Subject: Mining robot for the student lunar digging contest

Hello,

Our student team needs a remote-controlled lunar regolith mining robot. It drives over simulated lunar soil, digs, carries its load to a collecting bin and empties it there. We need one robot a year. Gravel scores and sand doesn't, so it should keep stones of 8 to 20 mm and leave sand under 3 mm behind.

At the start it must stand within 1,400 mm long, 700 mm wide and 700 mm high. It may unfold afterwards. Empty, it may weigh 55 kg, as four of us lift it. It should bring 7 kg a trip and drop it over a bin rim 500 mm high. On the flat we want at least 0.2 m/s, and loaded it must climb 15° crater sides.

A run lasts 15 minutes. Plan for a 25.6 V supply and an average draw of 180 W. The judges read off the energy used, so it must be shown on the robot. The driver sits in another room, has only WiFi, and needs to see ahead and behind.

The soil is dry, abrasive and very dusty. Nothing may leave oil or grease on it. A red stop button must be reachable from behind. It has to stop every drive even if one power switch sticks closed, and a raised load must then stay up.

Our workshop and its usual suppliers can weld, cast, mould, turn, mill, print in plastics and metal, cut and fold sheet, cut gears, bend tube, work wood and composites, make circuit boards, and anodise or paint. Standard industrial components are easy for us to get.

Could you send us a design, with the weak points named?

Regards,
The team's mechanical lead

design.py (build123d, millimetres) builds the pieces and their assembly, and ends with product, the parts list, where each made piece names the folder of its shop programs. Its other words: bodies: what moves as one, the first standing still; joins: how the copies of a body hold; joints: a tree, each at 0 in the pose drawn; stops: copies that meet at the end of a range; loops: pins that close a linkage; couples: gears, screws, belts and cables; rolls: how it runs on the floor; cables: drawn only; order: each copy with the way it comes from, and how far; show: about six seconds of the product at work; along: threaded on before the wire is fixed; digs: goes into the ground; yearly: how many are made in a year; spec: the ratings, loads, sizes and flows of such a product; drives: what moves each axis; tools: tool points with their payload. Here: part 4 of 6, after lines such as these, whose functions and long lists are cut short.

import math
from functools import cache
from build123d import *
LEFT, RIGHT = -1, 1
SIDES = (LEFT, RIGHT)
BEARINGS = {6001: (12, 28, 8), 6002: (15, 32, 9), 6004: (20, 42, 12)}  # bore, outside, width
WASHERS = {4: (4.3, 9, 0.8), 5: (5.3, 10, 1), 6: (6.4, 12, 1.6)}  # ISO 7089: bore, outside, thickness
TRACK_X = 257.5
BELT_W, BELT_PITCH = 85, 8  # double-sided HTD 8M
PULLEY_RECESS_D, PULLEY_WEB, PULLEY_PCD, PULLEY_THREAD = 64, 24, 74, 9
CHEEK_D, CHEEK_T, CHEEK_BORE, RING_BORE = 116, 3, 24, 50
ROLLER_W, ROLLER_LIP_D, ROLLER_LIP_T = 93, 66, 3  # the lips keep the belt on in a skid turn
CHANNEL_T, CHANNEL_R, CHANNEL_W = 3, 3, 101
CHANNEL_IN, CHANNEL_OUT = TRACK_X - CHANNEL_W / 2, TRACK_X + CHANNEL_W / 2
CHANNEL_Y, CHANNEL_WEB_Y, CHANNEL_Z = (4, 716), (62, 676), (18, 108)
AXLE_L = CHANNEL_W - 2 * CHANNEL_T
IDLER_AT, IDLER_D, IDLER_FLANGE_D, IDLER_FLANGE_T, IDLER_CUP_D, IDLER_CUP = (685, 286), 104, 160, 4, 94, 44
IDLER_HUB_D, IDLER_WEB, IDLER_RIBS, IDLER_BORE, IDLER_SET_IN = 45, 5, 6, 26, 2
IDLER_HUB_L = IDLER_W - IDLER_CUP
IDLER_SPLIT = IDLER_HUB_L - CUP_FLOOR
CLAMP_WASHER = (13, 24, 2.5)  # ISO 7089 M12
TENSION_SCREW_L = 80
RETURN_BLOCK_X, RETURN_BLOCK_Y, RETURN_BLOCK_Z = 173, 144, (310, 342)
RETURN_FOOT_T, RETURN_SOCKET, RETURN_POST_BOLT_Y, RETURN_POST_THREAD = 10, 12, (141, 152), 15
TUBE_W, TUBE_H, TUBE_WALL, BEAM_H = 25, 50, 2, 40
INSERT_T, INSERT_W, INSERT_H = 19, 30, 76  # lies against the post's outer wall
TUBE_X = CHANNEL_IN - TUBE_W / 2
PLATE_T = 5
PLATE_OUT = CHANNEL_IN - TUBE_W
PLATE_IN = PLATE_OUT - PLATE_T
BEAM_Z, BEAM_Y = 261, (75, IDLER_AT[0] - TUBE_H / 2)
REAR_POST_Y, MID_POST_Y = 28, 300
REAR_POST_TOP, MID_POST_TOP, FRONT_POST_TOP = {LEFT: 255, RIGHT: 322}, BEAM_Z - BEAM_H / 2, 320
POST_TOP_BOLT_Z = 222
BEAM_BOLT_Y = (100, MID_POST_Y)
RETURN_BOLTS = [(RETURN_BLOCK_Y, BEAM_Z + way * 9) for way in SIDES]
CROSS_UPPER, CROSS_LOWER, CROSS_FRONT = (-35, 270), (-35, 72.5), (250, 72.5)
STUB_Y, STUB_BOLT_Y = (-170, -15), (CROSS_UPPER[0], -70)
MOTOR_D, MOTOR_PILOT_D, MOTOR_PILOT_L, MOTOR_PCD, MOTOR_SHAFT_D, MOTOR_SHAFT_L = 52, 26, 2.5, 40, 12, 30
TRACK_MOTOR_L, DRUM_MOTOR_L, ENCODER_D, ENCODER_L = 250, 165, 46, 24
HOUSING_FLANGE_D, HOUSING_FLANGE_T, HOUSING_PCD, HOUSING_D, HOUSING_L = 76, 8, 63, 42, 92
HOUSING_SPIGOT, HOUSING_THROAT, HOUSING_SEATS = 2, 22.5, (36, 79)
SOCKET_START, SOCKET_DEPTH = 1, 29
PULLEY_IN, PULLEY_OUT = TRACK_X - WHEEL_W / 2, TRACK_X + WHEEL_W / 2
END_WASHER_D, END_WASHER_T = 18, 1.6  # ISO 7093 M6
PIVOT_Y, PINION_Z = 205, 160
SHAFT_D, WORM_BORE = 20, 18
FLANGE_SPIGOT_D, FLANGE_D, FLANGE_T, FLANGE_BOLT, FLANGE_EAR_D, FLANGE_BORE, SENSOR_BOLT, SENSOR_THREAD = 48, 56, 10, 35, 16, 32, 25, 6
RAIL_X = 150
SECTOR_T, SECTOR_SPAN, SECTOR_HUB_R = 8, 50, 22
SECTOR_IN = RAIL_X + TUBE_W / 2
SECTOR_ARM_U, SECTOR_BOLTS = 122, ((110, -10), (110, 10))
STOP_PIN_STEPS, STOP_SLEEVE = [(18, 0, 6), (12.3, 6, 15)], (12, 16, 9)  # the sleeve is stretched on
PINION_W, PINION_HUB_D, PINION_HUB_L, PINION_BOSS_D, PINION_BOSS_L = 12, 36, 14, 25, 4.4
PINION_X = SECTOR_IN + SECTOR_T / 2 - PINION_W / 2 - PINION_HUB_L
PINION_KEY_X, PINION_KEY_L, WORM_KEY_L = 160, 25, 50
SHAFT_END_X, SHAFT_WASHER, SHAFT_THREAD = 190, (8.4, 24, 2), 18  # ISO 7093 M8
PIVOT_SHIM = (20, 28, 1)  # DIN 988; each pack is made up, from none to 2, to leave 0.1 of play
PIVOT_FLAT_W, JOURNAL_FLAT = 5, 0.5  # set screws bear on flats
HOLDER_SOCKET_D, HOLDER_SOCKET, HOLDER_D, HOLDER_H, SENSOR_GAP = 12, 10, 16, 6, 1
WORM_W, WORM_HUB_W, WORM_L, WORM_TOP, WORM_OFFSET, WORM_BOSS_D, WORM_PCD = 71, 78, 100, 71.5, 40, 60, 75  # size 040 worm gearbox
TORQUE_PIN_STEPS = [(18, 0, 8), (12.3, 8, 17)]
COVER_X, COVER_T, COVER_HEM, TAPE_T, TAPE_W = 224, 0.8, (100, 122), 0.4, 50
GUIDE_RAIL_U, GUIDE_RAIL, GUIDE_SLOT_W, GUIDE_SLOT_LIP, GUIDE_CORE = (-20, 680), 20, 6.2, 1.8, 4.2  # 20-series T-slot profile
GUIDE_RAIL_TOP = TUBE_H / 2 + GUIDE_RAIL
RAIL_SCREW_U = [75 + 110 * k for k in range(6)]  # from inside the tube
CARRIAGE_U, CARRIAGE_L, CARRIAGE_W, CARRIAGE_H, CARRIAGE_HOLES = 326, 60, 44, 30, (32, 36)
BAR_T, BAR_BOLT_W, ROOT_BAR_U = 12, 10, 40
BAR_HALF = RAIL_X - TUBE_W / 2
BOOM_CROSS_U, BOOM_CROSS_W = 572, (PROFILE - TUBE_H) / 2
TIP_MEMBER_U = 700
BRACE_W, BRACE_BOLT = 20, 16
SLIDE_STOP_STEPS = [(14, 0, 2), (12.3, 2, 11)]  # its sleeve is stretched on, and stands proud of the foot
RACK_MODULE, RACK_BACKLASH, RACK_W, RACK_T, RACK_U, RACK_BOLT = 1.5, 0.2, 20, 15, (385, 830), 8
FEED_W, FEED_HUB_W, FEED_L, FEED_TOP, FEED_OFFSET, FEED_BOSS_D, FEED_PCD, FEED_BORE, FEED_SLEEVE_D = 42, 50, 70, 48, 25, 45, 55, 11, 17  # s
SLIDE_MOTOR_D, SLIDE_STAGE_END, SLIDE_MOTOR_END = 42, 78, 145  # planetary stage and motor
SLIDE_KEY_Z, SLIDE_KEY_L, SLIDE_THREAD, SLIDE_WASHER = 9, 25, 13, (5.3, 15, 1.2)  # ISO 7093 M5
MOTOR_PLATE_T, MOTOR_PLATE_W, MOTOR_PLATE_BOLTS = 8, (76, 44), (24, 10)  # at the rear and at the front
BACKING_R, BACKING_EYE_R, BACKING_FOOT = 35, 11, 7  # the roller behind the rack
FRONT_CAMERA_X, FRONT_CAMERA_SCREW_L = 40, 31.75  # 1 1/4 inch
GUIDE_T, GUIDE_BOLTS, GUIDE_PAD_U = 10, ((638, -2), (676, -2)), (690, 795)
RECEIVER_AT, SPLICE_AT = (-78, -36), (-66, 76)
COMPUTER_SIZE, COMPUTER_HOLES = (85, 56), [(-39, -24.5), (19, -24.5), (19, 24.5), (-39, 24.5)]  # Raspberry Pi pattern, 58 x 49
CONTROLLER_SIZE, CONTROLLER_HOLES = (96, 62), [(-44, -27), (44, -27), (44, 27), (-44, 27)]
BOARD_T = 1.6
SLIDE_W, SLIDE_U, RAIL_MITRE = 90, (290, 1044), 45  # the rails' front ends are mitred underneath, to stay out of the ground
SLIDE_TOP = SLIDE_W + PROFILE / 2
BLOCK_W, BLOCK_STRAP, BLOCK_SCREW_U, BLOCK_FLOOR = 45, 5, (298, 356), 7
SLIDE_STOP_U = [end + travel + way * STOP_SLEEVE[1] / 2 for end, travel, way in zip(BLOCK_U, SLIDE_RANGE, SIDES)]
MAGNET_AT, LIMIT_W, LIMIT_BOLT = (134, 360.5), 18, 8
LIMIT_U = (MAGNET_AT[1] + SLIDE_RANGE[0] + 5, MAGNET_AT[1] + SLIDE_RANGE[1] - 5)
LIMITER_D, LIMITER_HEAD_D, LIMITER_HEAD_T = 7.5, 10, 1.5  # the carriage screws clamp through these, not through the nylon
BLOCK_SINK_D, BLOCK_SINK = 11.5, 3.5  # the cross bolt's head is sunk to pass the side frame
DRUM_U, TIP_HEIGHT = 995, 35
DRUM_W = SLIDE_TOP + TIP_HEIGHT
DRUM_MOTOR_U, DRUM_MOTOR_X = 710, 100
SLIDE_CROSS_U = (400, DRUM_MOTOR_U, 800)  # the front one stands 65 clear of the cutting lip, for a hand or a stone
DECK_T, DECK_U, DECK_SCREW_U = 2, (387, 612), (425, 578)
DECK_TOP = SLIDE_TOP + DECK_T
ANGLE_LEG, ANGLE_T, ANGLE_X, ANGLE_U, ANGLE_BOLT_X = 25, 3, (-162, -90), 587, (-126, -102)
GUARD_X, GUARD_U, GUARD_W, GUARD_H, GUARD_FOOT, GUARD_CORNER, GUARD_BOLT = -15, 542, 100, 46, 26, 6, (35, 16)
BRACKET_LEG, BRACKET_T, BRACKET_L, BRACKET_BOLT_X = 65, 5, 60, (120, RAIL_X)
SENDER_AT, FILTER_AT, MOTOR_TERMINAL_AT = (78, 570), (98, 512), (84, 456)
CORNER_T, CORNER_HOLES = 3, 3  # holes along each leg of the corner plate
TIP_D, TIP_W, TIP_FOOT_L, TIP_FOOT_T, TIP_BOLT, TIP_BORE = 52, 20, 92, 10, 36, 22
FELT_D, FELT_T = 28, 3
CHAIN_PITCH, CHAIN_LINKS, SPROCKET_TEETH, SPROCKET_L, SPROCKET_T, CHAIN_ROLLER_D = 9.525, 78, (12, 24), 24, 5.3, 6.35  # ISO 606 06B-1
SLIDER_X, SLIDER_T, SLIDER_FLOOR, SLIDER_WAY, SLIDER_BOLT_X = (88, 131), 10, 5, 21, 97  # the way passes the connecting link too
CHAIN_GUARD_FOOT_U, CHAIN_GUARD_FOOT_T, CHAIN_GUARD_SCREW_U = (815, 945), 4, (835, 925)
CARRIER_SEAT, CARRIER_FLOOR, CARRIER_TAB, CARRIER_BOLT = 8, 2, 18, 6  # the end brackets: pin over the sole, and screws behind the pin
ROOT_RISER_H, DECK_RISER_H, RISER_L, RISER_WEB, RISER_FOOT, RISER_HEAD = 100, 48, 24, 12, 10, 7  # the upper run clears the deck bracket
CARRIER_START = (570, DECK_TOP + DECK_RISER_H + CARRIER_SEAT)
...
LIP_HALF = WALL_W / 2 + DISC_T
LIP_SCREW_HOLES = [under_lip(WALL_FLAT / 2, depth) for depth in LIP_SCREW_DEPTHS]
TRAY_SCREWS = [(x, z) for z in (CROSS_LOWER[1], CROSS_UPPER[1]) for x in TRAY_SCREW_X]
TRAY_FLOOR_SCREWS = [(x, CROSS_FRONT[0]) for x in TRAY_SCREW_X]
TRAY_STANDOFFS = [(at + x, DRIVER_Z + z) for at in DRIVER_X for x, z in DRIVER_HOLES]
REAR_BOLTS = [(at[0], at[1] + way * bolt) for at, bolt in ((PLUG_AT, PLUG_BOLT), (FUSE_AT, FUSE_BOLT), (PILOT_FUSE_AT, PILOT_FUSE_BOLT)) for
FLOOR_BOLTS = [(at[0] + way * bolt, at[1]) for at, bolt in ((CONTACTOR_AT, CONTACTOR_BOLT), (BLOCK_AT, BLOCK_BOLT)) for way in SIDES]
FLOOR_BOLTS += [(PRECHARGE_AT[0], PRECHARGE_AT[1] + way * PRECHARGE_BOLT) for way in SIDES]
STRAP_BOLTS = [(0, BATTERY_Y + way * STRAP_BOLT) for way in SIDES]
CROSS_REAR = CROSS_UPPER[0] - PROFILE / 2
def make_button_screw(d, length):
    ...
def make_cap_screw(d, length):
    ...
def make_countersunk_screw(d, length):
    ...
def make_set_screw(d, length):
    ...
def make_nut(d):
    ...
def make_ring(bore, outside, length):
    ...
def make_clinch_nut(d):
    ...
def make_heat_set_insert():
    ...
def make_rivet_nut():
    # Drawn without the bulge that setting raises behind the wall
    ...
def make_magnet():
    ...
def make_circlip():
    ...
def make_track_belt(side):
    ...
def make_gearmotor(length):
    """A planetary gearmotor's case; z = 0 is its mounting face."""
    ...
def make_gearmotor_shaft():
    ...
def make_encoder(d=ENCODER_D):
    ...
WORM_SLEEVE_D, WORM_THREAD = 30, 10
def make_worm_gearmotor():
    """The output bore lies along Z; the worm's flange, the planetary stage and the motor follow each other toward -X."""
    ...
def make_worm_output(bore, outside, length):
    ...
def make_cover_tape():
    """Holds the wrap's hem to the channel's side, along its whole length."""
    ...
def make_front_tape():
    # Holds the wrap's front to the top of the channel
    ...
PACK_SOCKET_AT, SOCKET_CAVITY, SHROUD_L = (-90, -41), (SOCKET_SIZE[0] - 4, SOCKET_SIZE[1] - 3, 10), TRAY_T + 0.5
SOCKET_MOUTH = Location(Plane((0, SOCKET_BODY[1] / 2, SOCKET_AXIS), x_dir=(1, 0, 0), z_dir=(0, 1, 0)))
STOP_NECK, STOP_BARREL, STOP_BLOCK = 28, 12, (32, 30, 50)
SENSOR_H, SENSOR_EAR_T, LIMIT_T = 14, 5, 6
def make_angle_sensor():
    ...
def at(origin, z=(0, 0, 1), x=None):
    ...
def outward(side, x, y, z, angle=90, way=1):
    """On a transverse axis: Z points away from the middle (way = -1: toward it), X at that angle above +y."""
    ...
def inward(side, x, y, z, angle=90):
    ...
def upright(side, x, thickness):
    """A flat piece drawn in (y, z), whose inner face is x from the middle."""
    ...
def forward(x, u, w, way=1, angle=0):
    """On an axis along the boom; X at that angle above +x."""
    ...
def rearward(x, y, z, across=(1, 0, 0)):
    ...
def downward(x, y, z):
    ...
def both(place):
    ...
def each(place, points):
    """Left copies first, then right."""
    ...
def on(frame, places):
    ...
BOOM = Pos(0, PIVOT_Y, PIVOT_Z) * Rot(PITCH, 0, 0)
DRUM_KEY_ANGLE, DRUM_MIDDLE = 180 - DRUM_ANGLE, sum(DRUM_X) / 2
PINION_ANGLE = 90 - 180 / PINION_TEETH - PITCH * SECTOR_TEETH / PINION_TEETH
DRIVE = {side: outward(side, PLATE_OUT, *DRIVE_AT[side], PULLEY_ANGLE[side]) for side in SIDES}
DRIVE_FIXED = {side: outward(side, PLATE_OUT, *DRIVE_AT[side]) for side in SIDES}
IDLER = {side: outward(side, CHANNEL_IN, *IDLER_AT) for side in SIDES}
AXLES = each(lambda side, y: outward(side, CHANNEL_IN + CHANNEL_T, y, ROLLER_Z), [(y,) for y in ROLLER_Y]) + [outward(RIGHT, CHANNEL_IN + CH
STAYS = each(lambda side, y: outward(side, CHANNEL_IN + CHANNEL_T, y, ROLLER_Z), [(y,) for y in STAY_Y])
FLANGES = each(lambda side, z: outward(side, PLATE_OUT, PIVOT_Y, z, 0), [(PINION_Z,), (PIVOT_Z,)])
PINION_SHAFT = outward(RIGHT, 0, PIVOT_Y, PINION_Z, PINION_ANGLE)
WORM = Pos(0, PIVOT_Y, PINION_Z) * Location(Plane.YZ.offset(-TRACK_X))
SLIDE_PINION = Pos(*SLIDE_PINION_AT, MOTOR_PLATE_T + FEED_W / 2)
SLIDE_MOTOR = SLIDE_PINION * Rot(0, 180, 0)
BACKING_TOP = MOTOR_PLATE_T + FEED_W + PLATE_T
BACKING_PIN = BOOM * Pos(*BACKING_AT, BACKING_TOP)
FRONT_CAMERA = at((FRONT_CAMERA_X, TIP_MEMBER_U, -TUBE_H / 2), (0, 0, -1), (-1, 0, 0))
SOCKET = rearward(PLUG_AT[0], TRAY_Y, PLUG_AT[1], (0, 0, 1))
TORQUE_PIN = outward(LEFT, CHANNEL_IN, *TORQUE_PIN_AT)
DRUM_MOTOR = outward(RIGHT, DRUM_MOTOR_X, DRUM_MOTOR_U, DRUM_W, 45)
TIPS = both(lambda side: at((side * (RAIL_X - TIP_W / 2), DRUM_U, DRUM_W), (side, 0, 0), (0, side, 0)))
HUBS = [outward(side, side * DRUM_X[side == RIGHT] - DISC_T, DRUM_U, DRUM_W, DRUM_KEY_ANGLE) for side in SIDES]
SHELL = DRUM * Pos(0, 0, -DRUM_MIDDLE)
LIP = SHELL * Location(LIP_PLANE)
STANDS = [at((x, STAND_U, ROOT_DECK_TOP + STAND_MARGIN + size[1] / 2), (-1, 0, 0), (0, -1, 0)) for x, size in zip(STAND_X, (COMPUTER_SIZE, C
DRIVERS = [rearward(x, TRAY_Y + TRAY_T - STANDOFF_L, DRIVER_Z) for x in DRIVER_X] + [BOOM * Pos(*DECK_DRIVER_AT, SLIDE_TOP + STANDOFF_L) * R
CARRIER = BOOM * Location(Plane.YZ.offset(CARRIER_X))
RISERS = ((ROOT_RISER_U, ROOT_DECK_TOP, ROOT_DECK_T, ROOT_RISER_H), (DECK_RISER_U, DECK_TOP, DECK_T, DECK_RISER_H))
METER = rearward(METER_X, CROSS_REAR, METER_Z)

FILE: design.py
REAR_CAMERA = (REAR_CAMERA_X, CROSS_REAR - BRACE_BOLT, CROSS_UPPER[1] + BRACE_BOLT)
POST_BOLTS = post_foot_holes(REAR_POST_Y) + post_foot_holes(MID_POST_Y)
UPPER_BOLTS = [(REAR_POST_Y, POST_TOP_BOLT_Z), (MID_POST_Y, POST_TOP_BOLT_Z), *[(y, BEAM_Z) for y in BEAM_BOLT_Y], (STUB_BOLT_Y[1], CROSS_UPPER[1])]
ALONG_SLOT = (0, 1, 0)
SLIDE_STOPS = each(lambda side, u: BOOM * at((side * (RAIL_X - GUIDE_RAIL / 2), u, GUIDE_RAIL_TOP - GUIDE_RAIL / 2), (-side, 0, 0), ALONG_SLOT), [(u,) for u in SLIDE_STOP_U])
POST_TURN, TUBE_TURN = {LEFT: Rot(0, 0, 180), RIGHT: Location()}, {LEFT: Rot(0, 180, 0), RIGHT: Location()}  # the sleeves' holes face inward

PLACES = {
    # frame
    "Left frame plate": [upright(LEFT, PLATE_IN, PLATE_T)],
    "Right frame plate": [upright(RIGHT, PLATE_IN, PLATE_T)],
    "Cross member": [outward(RIGHT, 0, y, z) for y, z in (CROSS_UPPER, CROSS_LOWER, CROSS_FRONT)],
    "Cross member screw": each(lambda side, y, z: outward(side, PLATE_OUT, y, z), (CROSS_LOWER, CROSS_FRONT)),
    "Rear stub": both(lambda side: Pos(side * TUBE_X, 0, CROSS_UPPER[1]) * TUBE_TURN[side]),
    "Stub screw": both(lambda side: outward(side, CHANNEL_IN, *CROSS_UPPER)),
    "Left rear post": [Pos(-TUBE_X, REAR_POST_Y, 0) * POST_TURN[LEFT]],
    "Right rear post": [Pos(TUBE_X, REAR_POST_Y, 0)],
    "Middle post": both(lambda side: Pos(side * TUBE_X, MID_POST_Y, 0) * POST_TURN[side]),
    "Front post": both(lambda side: Pos(side * TUBE_X, IDLER_AT[0], 0) * POST_TURN[side]),
    "Post insert": both(lambda side: inward(side, CHANNEL_IN - TUBE_WALL, *IDLER_AT, 0 if side == LEFT else 180)),
    "Upper beam": both(lambda side: Pos(side * TUBE_X, 0, BEAM_Z) * TUBE_TURN[side]),
    "Left gusset": [upright(LEFT, PLATE_IN, PLATE_T)],
    "Right gusset": [upright(RIGHT, PLATE_IN, PLATE_T)],
    "Gusset bolt": each(lambda side, y, z: inward(side, PLATE_IN, y, z), GUSSET_HOLES),
    "Gusset nut": each(lambda side, y, z: inward(side, PLATE_OUT, y, z), GUSSET_HOLES),
    "Frame bolt": each(lambda side, y, z: inward(side, PLATE_IN, y, z), UPPER_BOLTS),
    "Frame nut": each(lambda side, y, z: outward(side, CHANNEL_IN, y, z), UPPER_BOLTS),
    "Post bolt": each(lambda side, y, z: inward(side, PLATE_IN if (y, z) in POST_BOLTS else PLATE_OUT, y, z), FOOT_HOLES),
    "Post nut": each(lambda side, y, z: outward(side, CHANNEL_IN + CHANNEL_T, y, z), FOOT_HOLES),
    # tracks
    "Left roller channel": [Pos(-TRACK_X, 0, 0)],
    "Right roller channel": [Pos(TRACK_X, 0, 0)],
    "Roller axle": AXLES[:-1],
    "Roller": [axle * Pos(0, 0, (AXLE_L - ROLLER_W) / 2) for axle in AXLES],
    "Roller bearing": [axle * Pos(0, 0, z) for axle in AXLES for z in (AXLE_SEAT - BEARINGS[6001][2], AXLE_L - AXLE_SEAT)],
    "Channel stay": STAYS,
    "Axle screw": [axle * end for axle in AXLES[:-1] + STAYS for end in (downward(0, 0, -CHANNEL_T), Pos(0, 0, AXLE_L + CHANNEL_T))],
    "Return block": [Pos(0, RETURN_BLOCK_Y, 0)],
    "Return post": [Pos()],
    "Return post screw": [downward(x, y, RETURN_BLOCK_Z[0]) for x, y in RETURN_POST_HOLES],
    "Return block bolt": [inward(RIGHT, PLATE_IN, y, z) for y, z in RETURN_BOLTS],
    "Return block nut": [outward(RIGHT, CHANNEL_IN + RETURN_FOOT_T, y, z) for y, z in RETURN_BOLTS],
    "Return axle": AXLES[-1:],
    "Return axle washer": [AXLES[-1] * Pos(0, 0, AXLE_L)],
    "Return axle screw": [AXLES[-1] * downward(0, 0, -RETURN_REACH), AXLES[-1] * Pos(0, 0, AXLE_L + END_WASHER_T)],
    "Idler axle": both(IDLER.get),
    "Front idler": both(lambda side: IDLER[side] * Pos(0, 0, IDLER_GAP)),
    "Idler bearing": each(lambda side, z: IDLER[side] * Pos(0, 0, IDLER_GAP + z), [(IDLER_SET_IN,), (IDLER_HUB_L - BEARINGS[6002][2],)]),
    "Idler spacer": both(lambda side: IDLER[side] * Pos(0, 0, IDLER_GAP + IDLER_SET_IN + BEARINGS[6002][2])),
    "Idler insert": each(lambda side, x, y: IDLER[side] * Pos(x, y, IDLER_GAP + IDLER_SPLIT), CUP_HOLES),
    "Idler cup": both(lambda side: IDLER[side] * Pos(0, 0, IDLER_GAP + IDLER_SPLIT)),
    "Idler cup washer": each(lambda side, x, y: IDLER[side] * Pos(x, y, IDLER_GAP + IDLER_HUB_L), CUP_HOLES),
    "Idler cup screw": each(lambda side, x, y: IDLER[side] * Pos(x, y, IDLER_GAP + IDLER_HUB_L + WASHERS[4][2]), CUP_HOLES),
    "Idler end washer": both(lambda side: IDLER[side] * Pos(0, 0, IDLER_GAP + IDLER_HUB_L)),
    "Idler end screw": both(lambda side: IDLER[side] * Pos(0, 0, IDLER_GAP + IDLER_HUB_L + END_WASHER_T)),
    "Idler clamp washer": both(lambda side: IDLER[side] * downward(0, 0, -TUBE_WALL - INSERT_T)),
    "Idler clamp nut": both(lambda side: IDLER[side] * downward(0, 0, -TUBE_WALL - INSERT_T - CLAMP_WASHER[2])),
    "Post cap": both(lambda side: Pos(side * TUBE_X, IDLER_AT[0], FRONT_POST_TOP)),
    "Post cap screw": each(lambda side, _, y: Pos(side * TUBE_X, IDLER_AT[0] + y, FRONT_POST_TOP + PLATE_T), CAP_HOLES),
    "Tensioning screw": both(lambda side: Pos(side * TUBE_X, IDLER_AT[0], FRONT_POST_TOP + PLATE_T)),
    "Left track belt": [Location(Plane.YZ.offset(-TRACK_X - BELT_W / 2))],
    "Right track belt": [Location(Plane.YZ.offset(TRACK_X - BELT_W / 2))],
    # track drives
    "Track gearmotor": both(lambda side: DRIVE_FIXED[side] * Pos(0, 0, -PLATE_T)),
    "Track gearmotor shaft": both(lambda side: DRIVE[side] * Pos(0, 0, -PLATE_T)),
    "Track encoder": both(lambda side: DRIVE_FIXED[side] * Pos(0, 0, -PLATE_T - TRACK_MOTOR_L)),
    "Track motor screw": each(lambda side, x, y: DRIVE_FIXED[side] * Pos(x, y, 0), circle_of(MOTOR_PCD, start=0)),
    "Drive housing": both(DRIVE_FIXED.get),
    "Drive housing screw": each(lambda side, x, y: DRIVE_FIXED[side] * Pos(x, y, HOUSING_FLANGE_T), circle_of(HOUSING_PCD)),
    "Drive housing nut": each(lambda side, x, y: DRIVE_FIXED[side] * downward(x, y, -PLATE_T), circle_of(HOUSING_PCD)),
    "Drive bearing": each(lambda side, z: DRIVE[side] * Pos(0, 0, z), [(z,) for z in HOUSING_SEATS]),
    "Drive circlip": both(lambda side: DRIVE_FIXED[side] * Pos(0, 0, CIRCLIP_Z)),
    "Drive shaft": both(lambda side: DRIVE[side] * Pos(0, 0, SOCKET_START)),
    "Bearing spacer": both(lambda side: DRIVE[side] * Pos(0, 0, HOUSING_SEATS[0] + BEARINGS[6002][2])),
    "Pulley spacer": both(lambda side: DRIVE[side] * Pos(0, 0, CIRCLIP_Z)),
    "Drive pulley": both(lambda side: DRIVE[side] * Pos(0, 0, PULLEY_IN - PLATE_OUT)),
    "Inner pulley flange": both(lambda side: DRIVE[side] * Pos(0, 0, PULLEY_IN - PLATE_OUT - CHEEK_T)),
    "Outer pulley flange": both(lambda side: DRIVE[side] * Pos(0, 0, PULLEY_OUT - PLATE_OUT)),
    "Pulley flange screw": each(lambda side, x, y, z: DRIVE[side] * (downward if z < PULLEY_IN else Pos)(x, y, z - PLATE_OUT),
                                [(x, y, z) for z in (PULLEY_IN - CHEEK_T, PULLEY_OUT + CHEEK_T) for x, y in circle_of(PULLEY_PCD)]),
    "Pulley end washer": both(lambda side: DRIVE[side] * Pos(0, 0, PULLEY_OUT - PLATE_OUT)),
    "Pulley end screw": both(lambda side: DRIVE[side] * Pos(0, 0, PULLEY_OUT - PLATE_OUT + END_WASHER_T)),
    # boom pitch
    "Bearing flange": FLANGES,
    "Pitch bearing": [flange * Pos(0, 0, -PLATE_T) for flange in FLANGES],
    "Bearing flange screw": each(lambda side, y, z: inward(side, PLATE_IN, y, z), FLANGE_HOLES),
    "Pinion shaft": [PINION_SHAFT],
    "Pinion": both(lambda side: outward(side, PINION_X, PIVOT_Y, PINION_Z, PINION_ANGLE)),
    "Pinion set screw": both(lambda side: PINION_SHAFT * at((-SHAFT_D / 2 - 8, 0, side * (PINION_X + PINION_HUB_L / 2)), (-1, 0, 0))),
    "Shaft end washer": both(lambda side: outward(side, SHAFT_WASHER_X[side], PIVOT_Y, PINION_Z)),
    "Shaft end screw": both(lambda side: outward(side, SHAFT_WASHER_X[side] + SHAFT_WASHER[2], PIVOT_Y, PINION_Z)),
    "Pitch worm gearmotor": [WORM],
    "Pitch worm output": [WORM * Rot(0, 0, PINION_ANGLE)],
    "Torque arm": [WORM * Pos(0, 0, WORM_W / 2)],
    "Worm gearmotor screw": [WORM * Pos(x, y, WORM_W / 2 + PLATE_T) for x, y in circle_of(WORM_PCD)],
    "Torque pin": [TORQUE_PIN],
    "Torque pin sleeve": [TORQUE_PIN * Pos(0, 0, TORQUE_PIN_STEPS[1][1])],
    "Torque pin bolt": [inward(LEFT, PLATE_IN, *TORQUE_PIN_AT)],
    "Torque pin nut": [TORQUE_PIN * Pos(0, 0, TORQUE_PIN_STEPS[1][2])],
    "Drive cover": [at((-COVER_X, 0, 0), (-1, 0, 0), (0, -1, 0))],
    "Cover tape": [upright(LEFT, CHANNEL_OUT, TAPE_T)],
    "Front tape": [Pos(-TRACK_X, COVER_CREASES[-1][0][0], CHANNEL_Z[1])],
    "Pitch stop pin": both(lambda side: inward(side, PLATE_IN, *PITCH_STOP_AT)),
    "Pitch stop sleeve": both(lambda side: inward(side, PLATE_IN - STOP_PIN_STEPS[1][1], *PITCH_STOP_AT)),
    "Pitch stop bolt": both(lambda side: inward(side, PLATE_IN - STOP_PIN_STEPS[1][2], *PITCH_STOP_AT)),
    "Pitch stop nut": both(lambda side: outward(side, PLATE_OUT, *PITCH_STOP_AT)),
    "Pitch angle sensor": [FLANGES[1] * Pos(0, 0, FLANGE_T)],
    "Angle sensor screw": both(lambda way: FLANGES[1] * Pos(way * SENSOR_BOLT, 0, FLANGE_T + SENSOR_EAR_T)),
    "Pivot shaft": [BOOM * outward(RIGHT, 0, 0, 0)],
    "Pivot end washer": [BOOM * outward(RIGHT, SHAFT_WASHER_X[RIGHT], 0, 0)],
    "Pivot end screw": [BOOM * outward(RIGHT, SHAFT_WASHER_X[RIGHT] + SHAFT_WASHER[2], 0, 0)],
    "Magnet holder": [BOOM * outward(LEFT, SHAFT_END_X, 0, 0)],
    "Pivot magnet": [BOOM * inward(LEFT, SHAFT_END_X + HOLDER_H, 0, 0)],
    "Pivot shim": both(lambda side: BOOM * outward(side, SECTOR_IN + SECTOR_T, 0, 0)),
    "Pivot spacer": both(lambda side: BOOM * outward(side, SECTOR_IN + SECTOR_T + PIVOT_SHIM[2], 0, 0)),
    "Left gear sector": [BOOM * upright(LEFT, SECTOR_IN, SECTOR_T)],
    "Right gear sector": [BOOM * upright(RIGHT, SECTOR_IN, SECTOR_T)],
    "Sector set screw": both(lambda side: BOOM * Pos(side * SECTOR_X, 0, SHAFT_D / 2 - JOURNAL_FLAT + 10)),
    "Sector washer": each(lambda side, u, w: BOOM * inward(side, BAR_HALF, u, w), SECTOR_BOLTS),
    "Sector screw": each(lambda side, u, w: BOOM * inward(side, BAR_HALF - WASHERS[6][2], u, w), SECTOR_BOLTS),
    # boom
    "Left boom tube": [BOOM * Pos(-RAIL_X, 0, 0)],
    "Right boom tube": [BOOM * Pos(RAIL_X, 0, 0)],
    "Tube grommet": [BOOM * outward(RIGHT, BAR_HALF, u, w) for u, w in CONDUIT_HOLES],
    "Guide rail": both(lambda side: BOOM * forward(side * RAIL_X, 0, GUIDE_RAIL_TOP - GUIDE_RAIL / 2)),
    "Guide rail T-nut": each(lambda side, u: BOOM * at((side * RAIL_X, u, TUBE_H / 2), (0, 0, -1), ALONG_SLOT), [(u,) for u in RAIL_SCREW_U]),
    "Guide rail screw": each(lambda side, u: BOOM * downward(side * RAIL_X, u, TUBE_H / 2 - TUBE_WALL), [(u,) for u in RAIL_SCREW_U]),
    "Rail carriage": both(lambda side: BOOM * Pos(side * RAIL_X, 0, TUBE_H / 2)),
    "Slide stop pin": SLIDE_STOPS,
    "Slide stop T-nut": SLIDE_STOPS,
    "Slide stop sleeve": [stop * Pos(0, 0, SLIDE_STOP_STEPS[1][1]) for stop in SLIDE_STOPS],
    "Slide stop screw": [stop * Pos(0, 0, SLIDE_STOP_STEPS[1][2]) for stop in SLIDE_STOPS],
    "Boom end cap": both(lambda side: BOOM * Pos(side * RAIL_X, 0, 0)),
    "Root bar": [BOOM * forward(0, ROOT_BAR_U, 0, 1, 180)],
    "Root bar screw": each(lambda side, u, w: BOOM * outward(side, SECTOR_IN + SECTOR_T, u, w), ROOT_BOLTS),
    "Boom cross member": [BOOM * outward(RIGHT, 0, *MEMBER_BOLTS[0])],
    "Boom tip member": [BOOM * outward(RIGHT, 0, *MEMBER_BOLTS[1])],
    "Boom member screw": each(lambda side, u, w: BOOM * outward(side, SECTOR_IN, u, w), MEMBER_BOLTS),
    "Corner brace": both(lambda side: BOOM * at((side * BAR_HALF, BRACE_U, BOOM_CROSS_W), (0, 0, side), (-side, 0, 0))),
    "Brace nut": both(lambda side: BOOM * inward(side, BAR_HALF, *BRACE_NUT)),
    "Brace bolt": both(lambda side: BOOM * inward(side, BAR_HALF - ANGLE_T, *BRACE_NUT)),
    "Brace T-nut": both(lambda side: BOOM * rearward(side * (BAR_HALF - BRACE_BOLT), BRACE_U, BOOM_CROSS_W)),
    "Brace screw": both(lambda side: BOOM * rearward(side * (BAR_HALF - BRACE_BOLT), BRACE_U - ANGLE_T, BOOM_CROSS_W)),
    "Front camera": [BOOM * FRONT_CAMERA],
    "Front camera screw": [BOOM * Pos(FRONT_CAMERA_X, TIP_MEMBER_U, 0)],
    "Slide motor plate": [BOOM],
    "Motor plate T-nut": [BOOM * Pos(x, u, 0) for x, u in MOTOR_PLATE_HOLES],
    "Motor plate screw": [BOOM * Pos(x, u, MOTOR_PLATE_T) for x, u in MOTOR_PLATE_HOLES],
    "Slide gearmotor": [BOOM * SLIDE_MOTOR],
    "Slide worm output": [BOOM * SLIDE_PINION],
    "Slide encoder": [BOOM * SLIDE_MOTOR * at((-SLIDE_MOTOR_END, FEED_OFFSET, 0), (1, 0, 0))],
    "Slide motor screw": [BOOM * downward(x, u, 0) for x, u in FEED_HOLES],
    "Slide pinion": [BOOM * SLIDE_PINION],
    "Slide pinion washer": [BOOM * SLIDE_MOTOR * Pos(0, 0, FEED_HUB_W / 2)],
    "Slide pinion screw": [BOOM * SLIDE_MOTOR * Pos(0, 0, FEED_HUB_W / 2 + SLIDE_WASHER[2])],
    "Backing plate": [BOOM * Pos(0, 0, BACKING_TOP - PLATE_T)],
    "Backing screw": [BOOM * Pos(x, u, BACKING_TOP) for x, u in FEED_HOLES],
    "Backing pin": [BACKING_PIN],
    "Backing bearing": [BACKING_PIN * Pos(0, 0, BACKING_FOOT)],
    "Backing washer": [BACKING_PIN * Pos(0, 0, BACKING_PIN_STEPS[1][2])],
    "Backing bolt": [BACKING_PIN * Pos(0, 0, BACKING_PIN_STEPS[1][2] + END_WASHER_T)],
    "Backing nut": [BACKING_PIN * downward(0, 0, -PLATE_T)],
    "Limit switch": [BOOM * inward(LEFT, BAR_HALF, u, LIMIT_W, 0) for u in LIMIT_U],
    "Limit switch screw": [BOOM * inward(LEFT, BAR_HALF - LIMIT_T, u, w) for u, w in LIMIT_HOLES],
    "Left slide guide": [BOOM * Pos(-RAIL_X, 0, 0)],
    "Right slide guide": [BOOM * Pos(RAIL_X, 0, 0)],
    "Guide limiter": each(lambda side, u, w: BOOM * outward(side, SECTOR_IN + GUIDE_T - LIMITER_HEAD_T, u, w), GUIDE_BOLTS),
    "Guide bolt": each(lambda side, u, w: BOOM * outward(side, SECTOR_IN + GUIDE_T, u, w), GUIDE_BOLTS),
    "Guide nut": each(lambda side, u, w: BOOM * inward(side, BAR_HALF, u, w), GUIDE_BOLTS),
    "Root deck": [BOOM * Pos(0, 0, TUBE_H / 2)],
    "Root deck screw": [BOOM * Pos(x, u, ROOT_DECK_TOP) for x, u in ROOT_DECK_HOLES],
    "Encoder receiver": [BOOM * Pos(*RECEIVER_AT, ROOT_DECK_TOP) * Rot(0, 0, 90)],
    "Root terminal block": [BOOM * Pos(*SPLICE_AT, ROOT_DECK_TOP) * Rot(0, 0, 90)],
    "Root module bolt": [BOOM * Pos(x, u, ROOT_DECK_TOP + FOOT_T) for x, u in ROOT_MODULE_HOLES],
    "Root module nut": [BOOM * downward(x, u, TUBE_H / 2) for x, u in ROOT_MODULE_HOLES],
    "Computer stand": [BOOM * STANDS[0]],
    "Controller stand": [BOOM * STANDS[1]],
    "Stand bolt": [BOOM * Pos(x, u, ROOT_DECK_TOP + FOOT_T) for x, u in STAND_HOLES],
    "Stand nut": [BOOM * downward(x, u, TUBE_H / 2) for x, u in STAND_HOLES],
    "Board screw": [BOOM * stand * Pos(x, y, BOARD_T) for stand, holes in zip(STANDS, (COMPUTER_HOLES, CONTROLLER_HOLES)) for x, y in holes],
    "Root riser": [BOOM * Pos(0, ROOT_RISER_U, ROOT_DECK_TOP)],
    "Deck riser": [BOOM * Pos(0, DECK_RISER_U, DECK_TOP)],
    "Riser bolt": [BOOM * Pos(x, u, w + RISER_FOOT) for u, w, _, _ in RISERS for x in RISER_FOOT_X],
    "Riser nut": [BOOM * downward(x, u, w - sheet) for u, w, sheet, _ in RISERS for x in RISER_FOOT_X],
    "Carrier root bracket": [CARRIER * Pos(*CARRIER_END)],
    "Carrier link": [CARRIER * Pos(u, w) * Rot(0, 0, slope) for u, w, slope in CARRIER_PINS],
    "Carrier deck bracket": [CARRIER * Pos(*CARRIER_START)],
    "Carrier bolt": [BOOM * Pos(x, u, w + height + CARRIER_FLOOR) for u, w, _, height in RISERS for x in RISER_HEAD_X],
    "Carrier nut": [BOOM * downward(x, u, w + height - RISER_HEAD) for u, w, _, height in RISERS for x in RISER_HEAD_X],
    # sliding frame
    "Left carriage block": [BOOM * Pos(-RAIL_X, 0, 0)],
    "Right carriage block": [BOOM * Pos(RAIL_X, 0, 0)],
    "Compression limiter": each(lambda side, x, u: BOOM * Pos(side * RAIL_X + x, u, CARRIAGE_TOP + BLOCK_FLOOR), CARRIAGE_SCREWS),
    "Carriage screw": each(lambda side, x, u: BOOM * Pos(side * RAIL_X + x, u, CARRIAGE_TOP + BLOCK_FLOOR + LIMITER_HEAD_T), CARRIAGE_SCREWS),
    "Limit magnet": [BOOM * Pos(-MAGNET_AT[0], MAGNET_AT[1], SCRAPER_FOOT)],
    "Slide rack": [BOOM * Pos(RACK_X, 0, SLIDE_BOTTOM - RACK_T)],
    "Rack T-nut": [BOOM * downward(RACK_X + x, u, SLIDE_BOTTOM) for x, u in RACK_HOLES],
    "Rack screw": [BOOM * downward(RACK_X + x, u, SLIDE_BOTTOM - RACK_T) for x, u in RACK_HOLES],

    "Sliding rail": both(lambda side: BOOM * forward(side * RAIL_X, 0, SLIDE_W)),
    "Sliding cross member": [BOOM * outward(RIGHT, 0, u, SLIDE_W) for u in SLIDE_CROSS_U],
    "Sliding frame washer": each(lambda side, u: BOOM * outward(side, SECTOR_IN, u, SLIDE_W), [(u,) for u in SLIDE_CROSS_U]),
    "Sliding frame screw": each(lambda side, u: BOOM * outward(side, SECTOR_IN + END_WASHER_T, u, SLIDE_W), [(u,) for u in SLIDE_CROSS_U]),
    "Corner plate": [BOOM * Pos(0, 0, SLIDE_TOP)],
    "Corner T-nut": [BOOM * at((x, u, SLIDE_TOP), x=way) for holes, way in ((CORNER_RAIL_SCREWS, ALONG_SLOT), (CORNER_CROSS_SCREWS, (1, 0, 0))) for x, u in holes],
    "Corner screw": [BOOM * Pos(x, u, SLIDE_TOP + CORNER_T) for x, u in CORNER_RAIL_SCREWS + CORNER_CROSS_SCREWS],
    "Chain slider": [BOOM * Pos(0, SLIDE_CROSS_U[-1], SLIDE_TOP)],
    "Slider T-nut": [BOOM * Pos(SLIDER_BOLT_X, SLIDE_CROSS_U[-1], SLIDE_TOP)],
    "Slider screw": [BOOM * Pos(SLIDER_BOLT_X, SLIDE_CROSS_U[-1], SLIDE_TOP + SLIDER_T)],
    "Chain guard": [BOOM * Pos(0, 0, SLIDE_TOP)],
    "Chain guard T-nut": [BOOM * at((RAIL_X, u, SLIDE_TOP), x=ALONG_SLOT) for u in CHAIN_GUARD_SCREW_U],
    "Chain guard screw": [BOOM * Pos(RAIL_X, u, SLIDE_TOP + CHAIN_GUARD_FOOT_T) for u in CHAIN_GUARD_SCREW_U],
    "Rail T-nut": each(lambda side, u: BOOM * at((side * RAIL_X, u, SLIDE_TOP), x=ALONG_SLOT), [(u,) for u in (*BLOCK_SCREW_U, *DECK_SCREW_U, DRUM_U - TIP_BOLT, DRUM_U + TIP_BOLT)]),
    "Bracket T-nut": [BOOM * at((x, DRUM_MOTOR_U, SLIDE_TOP), x=way) for x, way in zip(BRACKET_BOLT_X, ((1, 0, 0), ALONG_SLOT))],
    "Block screw": each(lambda side, u: BOOM * Pos(side * RAIL_X, u, SLIDE_TOP + BLOCK_STRAP), [(u,) for u in BLOCK_SCREW_U]),
    "Block bolt": both(lambda side: BOOM * outward(side, RAIL_X + BLOCK_W / 2 - BLOCK_SINK, CARRIAGE_U, SLIDE_W)),
    "Block nut": both(lambda side: BOOM * inward(side, RAIL_X - BLOCK_W / 2, CARRIAGE_U, SLIDE_W)),
    "Boom deck": [BOOM * Pos(0, 0, SLIDE_TOP)],
    "Deck screw": [BOOM * Pos(x, u, DECK_TOP) for x, u in DECK_SCREWS],
    "Deck standoff": [BOOM * Pos(x, u, SLIDE_TOP) for x, u in DECK_STANDOFFS],
    "Deck angle": [BOOM * Pos(0, ANGLE_U, DECK_TOP)],
    "Spill guard": [BOOM * Pos(GUARD_X, GUARD_U, DECK_TOP)],
    "Encoder sender": [BOOM * Pos(*SENDER_AT, DECK_TOP)],
    "Supply filter": [BOOM * Pos(*FILTER_AT, DECK_TOP)],
    "Motor terminal block": [BOOM * Pos(*MOTOR_TERMINAL_AT, DECK_TOP)],
    "Deck bolt": [BOOM * Pos(x, u, DECK_TOP + t) for holes, t in ((ANGLE_BOLTS, ANGLE_T), (GUARD_BOLTS, DECK_T), (DECK_MODULE_HOLES, FOOT_T)) for x, u in holes],
    "Deck nut": [BOOM * downward(x, u, SLIDE_TOP) for x, u in ANGLE_BOLTS + GUARD_BOLTS + DECK_MODULE_HOLES],
    "Drum motor bracket": [BOOM * Pos(DRUM_MOTOR_X, DRUM_MOTOR_U, SLIDE_TOP)],
    "Bracket screw": [BOOM * Pos(x, DRUM_MOTOR_U, SLIDE_TOP + BRACKET_T) for x in BRACKET_BOLT_X],
    "Drum gearmotor": [BOOM * DRUM_MOTOR],
    "Drum gearmotor shaft": [BOOM * outward(RIGHT, DRUM_MOTOR_X, DRUM_MOTOR_U, DRUM_W, 0)],
    "Drum encoder": [BOOM * DRUM_MOTOR * Pos(0, 0, -DRUM_MOTOR_L)],
    "Drum motor screw": [BOOM * DRUM_MOTOR * Pos(x, y, BRACKET_T) for x, y in circle_of(MOTOR_PCD, start=0)],
    "Motor sprocket": [BOOM * outward(RIGHT, SPROCKET_X, DRUM_MOTOR_U, DRUM_W, 0)],
    "Sprocket set screw": [BOOM * forward(SPROCKET_X + SPROCKET_L / 2, DRUM_MOTOR_U - MOTOR_SHAFT_D / 2 - 6, DRUM_W, -1)],
    "Drum chain": [BOOM * Location(Plane.YZ.offset(CHAIN_X))],
    "Tip housing": on(BOOM, TIPS),
    "Tip housing screw": each(lambda side, u: BOOM * Pos(side * RAIL_X, u, SLIDE_TOP + TIP_FOOT_T), [(DRUM_U - TIP_BOLT,), (DRUM_U + TIP_BOLT,)]),
    "Felt ring": [BOOM * tip * Pos(0, 0, TIP_W - BEARINGS[6002][2] - FELT_T) for tip in TIPS],
    "Drum bearing": [BOOM * tip * Pos(0, 0, TIP_W - BEARINGS[6002][2]) for tip in TIPS],
    # drum
    "Drum shaft": [BOOM * outward(RIGHT, 0, DRUM_U, DRUM_W, DRUM_KEY_ANGLE)],
    "Drum sprocket": [BOOM * outward(RIGHT, SPROCKET_X, DRUM_U, DRUM_W, DRUM_KEY_ANGLE)],
    "Drum spacer": both(lambda side: BOOM * outward(side, SPROCKET_X + SPROCKET_L, DRUM_U, DRUM_W)),
    "Drum collar": [BOOM * tip * Pos(0, 0, TIP_W) for tip in TIPS],
    "Collar set screw": [BOOM * tip * at((DRUM_SHAFT_D / 2 + 5, 0, TIP_W + COLLAR_L / 2), (1, 0, 0)) for tip in TIPS],
    "Drum hub": on(BOOM, HUBS),
    "Drum hub screw": [BOOM * hub * Pos(x, y, DISC_T) for hub in HUBS for x, y in circle_of(HUB_PCD)],
    "Drum disc": [SHELL * Pos(0, 0, z) for z in (WALL_W / 2, -WALL_W / 2 - DISC_T)],
    "Scoop wall": [SHELL],
    "Baffle wall": [SHELL],
    "Cutting lip": [LIP],
    "Lip rivet": [LIP * Pos(x, y, LIP_T) for x, y in RIVETS],
    "Lip nut": [SHELL * place(x, y, z) for place, z in ((downward, WALL_W / 2), (Pos, -WALL_W / 2)) for x, y in LIP_SCREW_HOLES],
    "Lip screw": [SHELL * place(x, y, z) for place, z in ((Pos, LIP_HALF + LIP_T), (downward, -LIP_HALF - LIP_T)) for x, y in LIP_SCREW_HOLES],
    "Tie rod": [SHELL * Pos(x, y, -WALL_W / 2) for x, y in TIE_HOLES],
    "Tie rod screw": [SHELL * place(x, y, z) for place, z in ((Pos, WALL_W / 2 + DISC_T), (downward, -WALL_W / 2 - DISC_T)) for x, y in TIE_HOLES],
    # electronics bay
    "Electronics tray": [Location()],
    "Tray screw": [at((x, TRAY_Y + TRAY_T, z), (0, 1, 0)) for x, z in TRAY_SCREWS] + [downward(x, y, TRAY_Z - TRAY_T) for x, y in TRAY_FLOOR_SCREWS],
    "Frame T-nut": ([at((x, TRAY_Y, z), (0, 1, 0), (1, 0, 0)) for x, z in TRAY_SCREWS] + [downward(x, y, TRAY_Z) for x, y in TRAY_FLOOR_SCREWS]
                    + [rearward(x + way * bolt, CROSS_REAR, CROSS_UPPER[1]) for x, bolt in ((METER_X, METER_BOLT), (STOP_AT[0], STOP_BOLT), (REAR_CAMERA_X, CAMERA_BRACKET_BOLT)) for way in SIDES]
                    + both(lambda way: rearward(JUNCTION_X + way * JUNCTION_BOLT, CROSS_REAR, CROSS_LOWER[1]))),
    "Tray standoff": [rearward(x, TRAY_Y + TRAY_T, z) for x, z in TRAY_STANDOFFS],
    "Motor driver board": DRIVERS,
    "Gap pad": [DRIVERS[k] for k in TRACK_DRIVERS],
    "Driver screw": [driver * Pos(x, y, BOARD_T) for driver in DRIVERS for x, y in DRIVER_HOLES],
    "Grommet": [rearward(x, TRAY_Y + TRAY_T, z) for x, z in GROMMETS],
    "Battery socket": [SOCKET],
    "Battery plug": [SOCKET * SOCKET_MOUTH],
    "Main fuse": [rearward(FUSE_AT[0], TRAY_Y, FUSE_AT[1], (0, 0, 1))],
    "Pilot fuse": [rearward(PILOT_FUSE_AT[0], TRAY_Y, PILOT_FUSE_AT[1], (0, 0, 1))],
    "Pilot junction": [rearward(JUNCTION_X, CROSS_REAR, JUNCTION_Z)],
    "Junction screw": both(lambda way: rearward(JUNCTION_X + way * JUNCTION_BOLT, CROSS_REAR - FOOT_T, CROSS_LOWER[1])),
    "Converter": [inward(RIGHT, PLATE_IN, *CONVERTER_AT)],
    "Converter bolt": [inward(RIGHT, PLATE_IN - FOOT_T, y, z) for y, z in CONVERTER_BOLTS],
    "Converter nut": [outward(RIGHT, PLATE_OUT, y, z) for y, z in CONVERTER_BOLTS],
    "Contactor": [Pos(*CONTACTOR_AT, TRAY_Z)],
    "Fuse block": [Pos(*BLOCK_AT, TRAY_Z)],
    "Precharge unit": [Pos(*PRECHARGE_AT, TRAY_Z) * Rot(0, 0, 90)],
    "Battery": [Pos(0, BATTERY_Y, TRAY_Z)],
    "Battery strap": [Pos(0, BATTERY_Y, TRAY_Z)],
    "Pack plug": [Pos(PACK_SOCKET_AT[0], BATTERY_Y + PACK_SOCKET_AT[1], TRAY_Z + BATTERY_SIZE[2])],
    "Bay bolt": [rearward(x, TRAY_Y - FOOT_T, z) for x, z in REAR_BOLTS] + [Pos(x, y, TRAY_Z + t) for holes, t in ((FLOOR_BOLTS, FOOT_T), (STRAP_BOLTS, TRAY_T)) for x, y in holes],
    "Bay nut": [at((x, TRAY_Y + TRAY_T, z), (0, 1, 0)) for x, z in REAR_BOLTS] + [downward(x, y, TRAY_Z - TRAY_T) for x, y in FLOOR_BOLTS + STRAP_BOLTS],
    "Energy meter": [METER],
    "Meter display": [METER * Pos(0, 0, METER_SIZE[2])],
    "Meter screw": both(lambda way: rearward(METER_X + way * METER_BOLT, CROSS_REAR - 3, CROSS_UPPER[1])),
    "Stop bracket": [Pos(STOP_AT[0], 0, 0)],
    "Stop bracket screw": both(lambda way: rearward(STOP_AT[0] + way * STOP_BOLT, CROSS_REAR - STOP_BRACKET_T, CROSS_UPPER[1])),
    "Stop button collar": [Pos(*STOP_AT, STOP_TOP)],
    "Stop button": [Pos(*STOP_AT, STOP_TOP + STOP_NECK)],
    "Stop contact block": [Pos(*STOP_AT, STOP_TOP - STOP_BRACKET_T)],
    "Camera bracket": [at((REAR_CAMERA_X, CROSS_REAR, REAR_CAMERA[2]), (-1, 0, 0), (0, 0, -1))],
    "Camera bracket screw": both(lambda way: rearward(REAR_CAMERA_X + way * CAMERA_BRACKET_BOLT, CROSS_REAR - ANGLE_T, CROSS_UPPER[1])),
    "Camera": [Pos(*REAR_CAMERA) * Rot(0, 0, 180)],
    "Camera screw": [downward(REAR_CAMERA[0], REAR_CAMERA[1], REAR_CAMERA[2] - ANGLE_T)],
}
for bearing in ("Roller bearing", "Idler bearing", "Drive bearing", "Pitch bearing", "Drum bearing", "Backing bearing"):
    PLACES[bearing + " inner"] = PLACES[bearing + " outer"] = PLACES.pop(bearing)
for fitted, host in (("Pulley key", "Drive shaft"), ("Worm key", "Pinion shaft"), ("Drum key", "Drum shaft"), ("Slide key", "Slide pinion"), ("Computer", "Computer stand"),
                     ("Controller board", "Controller stand")):
    PLACES[fitted] = PLACES[host]
PLACES["Pinion key"] = both(lambda side: PINION_SHAFT * Pos(0, 0, side * PINION_KEY_X))
BOLTED = {"Rear stub": STUB_HOLES, "Left rear post": POST_HOLES, "Right rear post": POST_HOLES, "Middle post": MID_POST_HOLES, "Front post": FRONT_POST_HOLES, "Upper beam": BEAM_HOLES,
          "Left boom tube": BOOM_TUBE_HOLES, "Right boom tube": BOOM_TUBE_HOLES}
SPARE_HOLES = [*[("Upper beam", 0, y, z - BEAM_Z) for y, z in RETURN_BOLTS], ("Middle post", 1, 0, PINION_Z)]  # used on the other side only
SLEEVES = [(f"{name}-{k + 1}", tube * inward(RIGHT if name == "Left boom tube" else LEFT, TUBE_W / 2, y, z)) for name, holes in BOLTED.items() for k, tube in enumerate(PLACES[name])
           for y, z in holes if (name, k, y, z) not in SPARE_HOLES]
PLACES["Tube sleeve"] = [place for _, place in SLEEVES]

if __name__ == "__main__":
    assembly = Compound(children=[
        PLACES["Left frame plate"][0] * make_left_frame_plate(),  # Left frame plate-1
        PLACES["Right frame plate"][0] * make_right_frame_plate(),  # Right frame plate-1
        *[place * make_cross_member() for place in PLACES["Cross member"]],  # Cross member
        *[place * make_button_screw(6, 20) for place in PLACES["Cross member screw"]],  # Cross member screw
        *[place * make_rear_stub() for place in PLACES["Rear stub"]],  # Rear stub
        *[place * make_button_screw(6, 45) for place in PLACES["Stub screw"]],  # Stub screw
        PLACES["Left rear post"][0] * make_left_rear_post(),  # Left rear post-1
        PLACES["Right rear post"][0] * make_right_rear_post(),  # Right rear post-1
        *[place * make_middle_post() for place in PLACES["Middle post"]],  # Middle post
        *[place * make_front_post() for place in PLACES["Front post"]],  # Front post
        *[place * make_upper_beam() for place in PLACES["Upper beam"]],  # Upper beam
        *[place * make_tube_sleeve() for place in PLACES["Tube sleeve"]],  # Tube sleeve
        *[place * make_post_insert() for place in PLACES["Post insert"]],  # Post insert
        PLACES["Left gusset"][0] * make_left_gusset(),  # Left gusset-1
        PLACES["Right gusset"][0] * make_right_gusset(),  # Right gusset-1
        *[place * make_countersunk_screw(6, 20) for place in PLACES["Gusset bolt"]],  # Gusset bolt
        *[place * make_rivet_nut() for place in PLACES["Gusset nut"]],  # Gusset nut
        *[place * make_button_screw(6, 40) for place in PLACES["Frame bolt"]],  # Frame bolt
        *[place * make_nut(6) for place in PLACES["Frame nut"]],  # Frame nut
        *[place * make_button_screw(6, 40) for place in PLACES["Post bolt"]],  # Post bolt
        *[place * make_nut(6) for place in PLACES["Post nut"]],  # Post nut
        PLACES["Left roller channel"][0] * make_left_roller_channel(),  # Left roller channel-1
        PLACES["Right roller channel"][0] * make_right_roller_channel(),  # Right roller channel-1
        *[place * make_roller_axle() for place in PLACES["Roller axle"]],  # Roller axle
        *[place * make_roller() for place in PLACES["Roller"]],  # Roller
        *[place * make_channel_stay() for place in PLACES["Channel stay"]],  # Channel stay
        *[place * make_button_screw(6, 16) for place in PLACES["Axle screw"]],  # Axle screw
        PLACES["Return block"][0] * make_return_block(),  # Return block-1
        PLACES["Return post"][0] * make_return_post(),  # Return post-1
        *[place * make_button_screw(6, 45) for place in PLACES["Return post screw"]],  # Return post screw
        *[place * make_button_screw(6, 50) for place in PLACES["Return block bolt"]],  # Return block bolt
        *[place * make_nut(6) for place in PLACES["Return block nut"]],  # Return block nut
        PLACES["Return axle"][0] * make_return_axle(),  # Return axle-1
        PLACES["Return axle washer"][0] * make_ring(6.4, END_WASHER_D, END_WASHER_T),  # Return axle washer-1
        *[place * make_button_screw(6, 16) for place in PLACES["Return axle screw"]],  # Return axle screw
        *[place * make_idler_axle() for place in PLACES["Idler axle"]],  # Idler axle
        *[place * make_front_idler() for place in PLACES["Front idler"]],  # Front idler
        *[place * make_idler_spacer() for place in PLACES["Idler spacer"]],  # Idler spacer
        *[place * make_heat_set_insert() for place in PLACES["Idler insert"]],  # Idler insert
        *[place * make_idler_cup() for place in PLACES["Idler cup"]],  # Idler cup
        *[place * make_ring(*WASHERS[4]) for place in PLACES["Idler cup washer"]],  # Idler cup washer
        *[place * make_button_screw(4, 12) for place in PLACES["Idler cup screw"]],  # Idler cup screw
        *[place * make_ring(6.4, END_WASHER_D, END_WASHER_T) for place in PLACES["Idler end washer"]],  # Idler end washer
        *[place * make_button_screw(6, 16) for place in PLACES["Idler end screw"]],  # Idler end screw
        *[place * make_ring(*CLAMP_WASHER) for place in PLACES["Idler clamp washer"]],  # Idler clamp washer
        *[place * make_nut(12) for place in PLACES["Idler clamp nut"]],  # Idler clamp nut
        *[place * make_post_cap() for place in PLACES["Post cap"]],  # Post cap
        *[place * make_button_screw(4, 12) for place in PLACES["Post cap screw"]],  # Post cap screw
        *[place * make_cap_screw(8, TENSION_SCREW_L) for place in PLACES["Tensioning screw"]],  # Tensioning screw
        PLACES["Left track belt"][0] * make_track_belt(LEFT),  # Left track belt-1
        PLACES["Right track belt"][0] * make_track_belt(RIGHT),  # Right track belt-1
        *[place * make_gearmotor(TRACK_MOTOR_L) for place in PLACES["Track gearmotor"]],  # Track gearmotor
        *[place * make_gearmotor_shaft() for place in PLACES["Track gearmotor shaft"]],  # Track gearmotor shaft
        *[place * make_encoder() for place in PLACES["Track encoder"]],  # Track encoder
        *[place * make_countersunk_screw(5, 16) for place in PLACES["Track motor screw"]],  # Track motor screw
        *[place * make_drive_housing() for place in PLACES["Drive housing"]],  # Drive housing
        *[place * make_cap_screw(5, 16) for place in PLACES["Drive housing screw"]],  # Drive housing screw
        *[place * make_clinch_nut(5) for place in PLACES["Drive housing nut"]],  # Drive housing nut
        *[place * make_circlip() for place in PLACES["Drive circlip"]],  # Drive circlip
        *[place * make_drive_shaft() for place in PLACES["Drive shaft"]],  # Drive shaft
        *[place * make_bearing_spacer() for place in PLACES["Bearing spacer"]],  # Bearing spacer
        *[place * make_pulley_spacer() for place in PLACES["Pulley spacer"]],  # Pulley spacer
        *[place * make_drive_pulley() for place in PLACES["Drive pulley"]],  # Drive pulley
        *[place * make_inner_pulley_flange() for place in PLACES["Inner pulley flange"]],  # Inner pulley flange
        *[place * make_outer_pulley_flange() for place in PLACES["Outer pulley flange"]],  # Outer pulley flange
        *[place * make_button_screw(4, 10) for place in PLACES["Pulley flange screw"]],  # Pulley flange screw
        *[place * make_ring(6.4, END_WASHER_D, END_WASHER_T) for place in PLACES["Pulley end washer"]],  # Pulley end washer
        *[place * make_button_screw(6, 16) for place in PLACES["Pulley end screw"]],  # Pulley end screw
        *[place * make_bearing_flange() for place in PLACES["Bearing flange"]],  # Bearing flange
        *[place * make_button_screw(6, 14) for place in PLACES["Bearing flange screw"]],  # Bearing flange screw
        PLACES["Pinion shaft"][0] * make_pinion_shaft(),  # Pinion shaft-1
        *[place * make_pinion() for place in PLACES["Pinion"]],  # Pinion
        *[place * make_set_screw(6, 8) for place in PLACES["Pinion set screw"]],  # Pinion set screw
        *[place * make_ring(*SHAFT_WASHER) for place in PLACES["Shaft end washer"]],  # Shaft end washer
        *[place * make_button_screw(8, 16) for place in PLACES["Shaft end screw"]],  # Shaft end screw
        PLACES["Pitch worm gearmotor"][0] * make_worm_gearmotor(),  # Pitch worm gearmotor-1
        PLACES["Pitch worm output"][0] * make_worm_output(WORM_BORE, WORM_SLEEVE_D, WORM_HUB_W),  # Pitch worm output-1
        *[place * make_button_screw(6, 12) for place in PLACES["Worm gearmotor screw"]],  # Worm gearmotor screw
        PLACES["Torque arm"][0] * make_torque_arm(),  # Torque arm-1
        PLACES["Torque pin"][0] * make_torque_pin(),  # Torque pin-1
        PLACES["Torque pin sleeve"][0] * make_ring(*STOP_SLEEVE),  # Torque pin sleeve-1
        PLACES["Torque pin bolt"][0] * make_button_screw(6, 55),  # Torque pin bolt-1
        PLACES["Torque pin nut"][0] * make_nut(6),  # Torque pin nut-1
        PLACES["Drive cover"][0] * make_drive_cover(),  # Drive cover-1
        PLACES["Cover tape"][0] * make_cover_tape(),  # Cover tape-1
        PLACES["Front tape"][0] * make_front_tape(),  # Front tape-1
        *[place * make_pitch_stop_pin() for place in PLACES["Pitch stop pin"]],  # Pitch stop pin
        *[place * make_ring(*STOP_SLEEVE) for place in PLACES["Pitch stop sleeve"]],  # Pitch stop sleeve
        *[place * make_button_screw(6, 30) for place in PLACES["Pitch stop bolt"]],  # Pitch stop bolt
        *[place * make_nut(6) for place in PLACES["Pitch stop nut"]],  # Pitch stop nut
        PLACES["Pitch angle sensor"][0] * make_angle_sensor(),  # Pitch angle sensor-1
        *[place * make_button_screw(3, 10) for place in PLACES["Angle sensor screw"]],  # Angle sensor screw
        PLACES["Pivot shaft"][0] * make_pivot_shaft(),  # Pivot shaft-1
        PLACES["Pivot end washer"][0] * make_ring(*SHAFT_WASHER),  # Pivot end washer-1
        PLACES["Pivot end screw"][0] * make_button_screw(8, 16),  # Pivot end screw-1
        PLACES["Magnet holder"][0] * make_magnet_holder(),  # Magnet holder-1
        PLACES["Pivot magnet"][0] * make_magnet(),  # Pivot magnet-1
        *[place * make_ring(*PIVOT_SHIM) for place in PLACES["Pivot shim"]],  # Pivot shim
        *[place * make_pivot_spacer() for place in PLACES["Pivot spacer"]],  # Pivot spacer
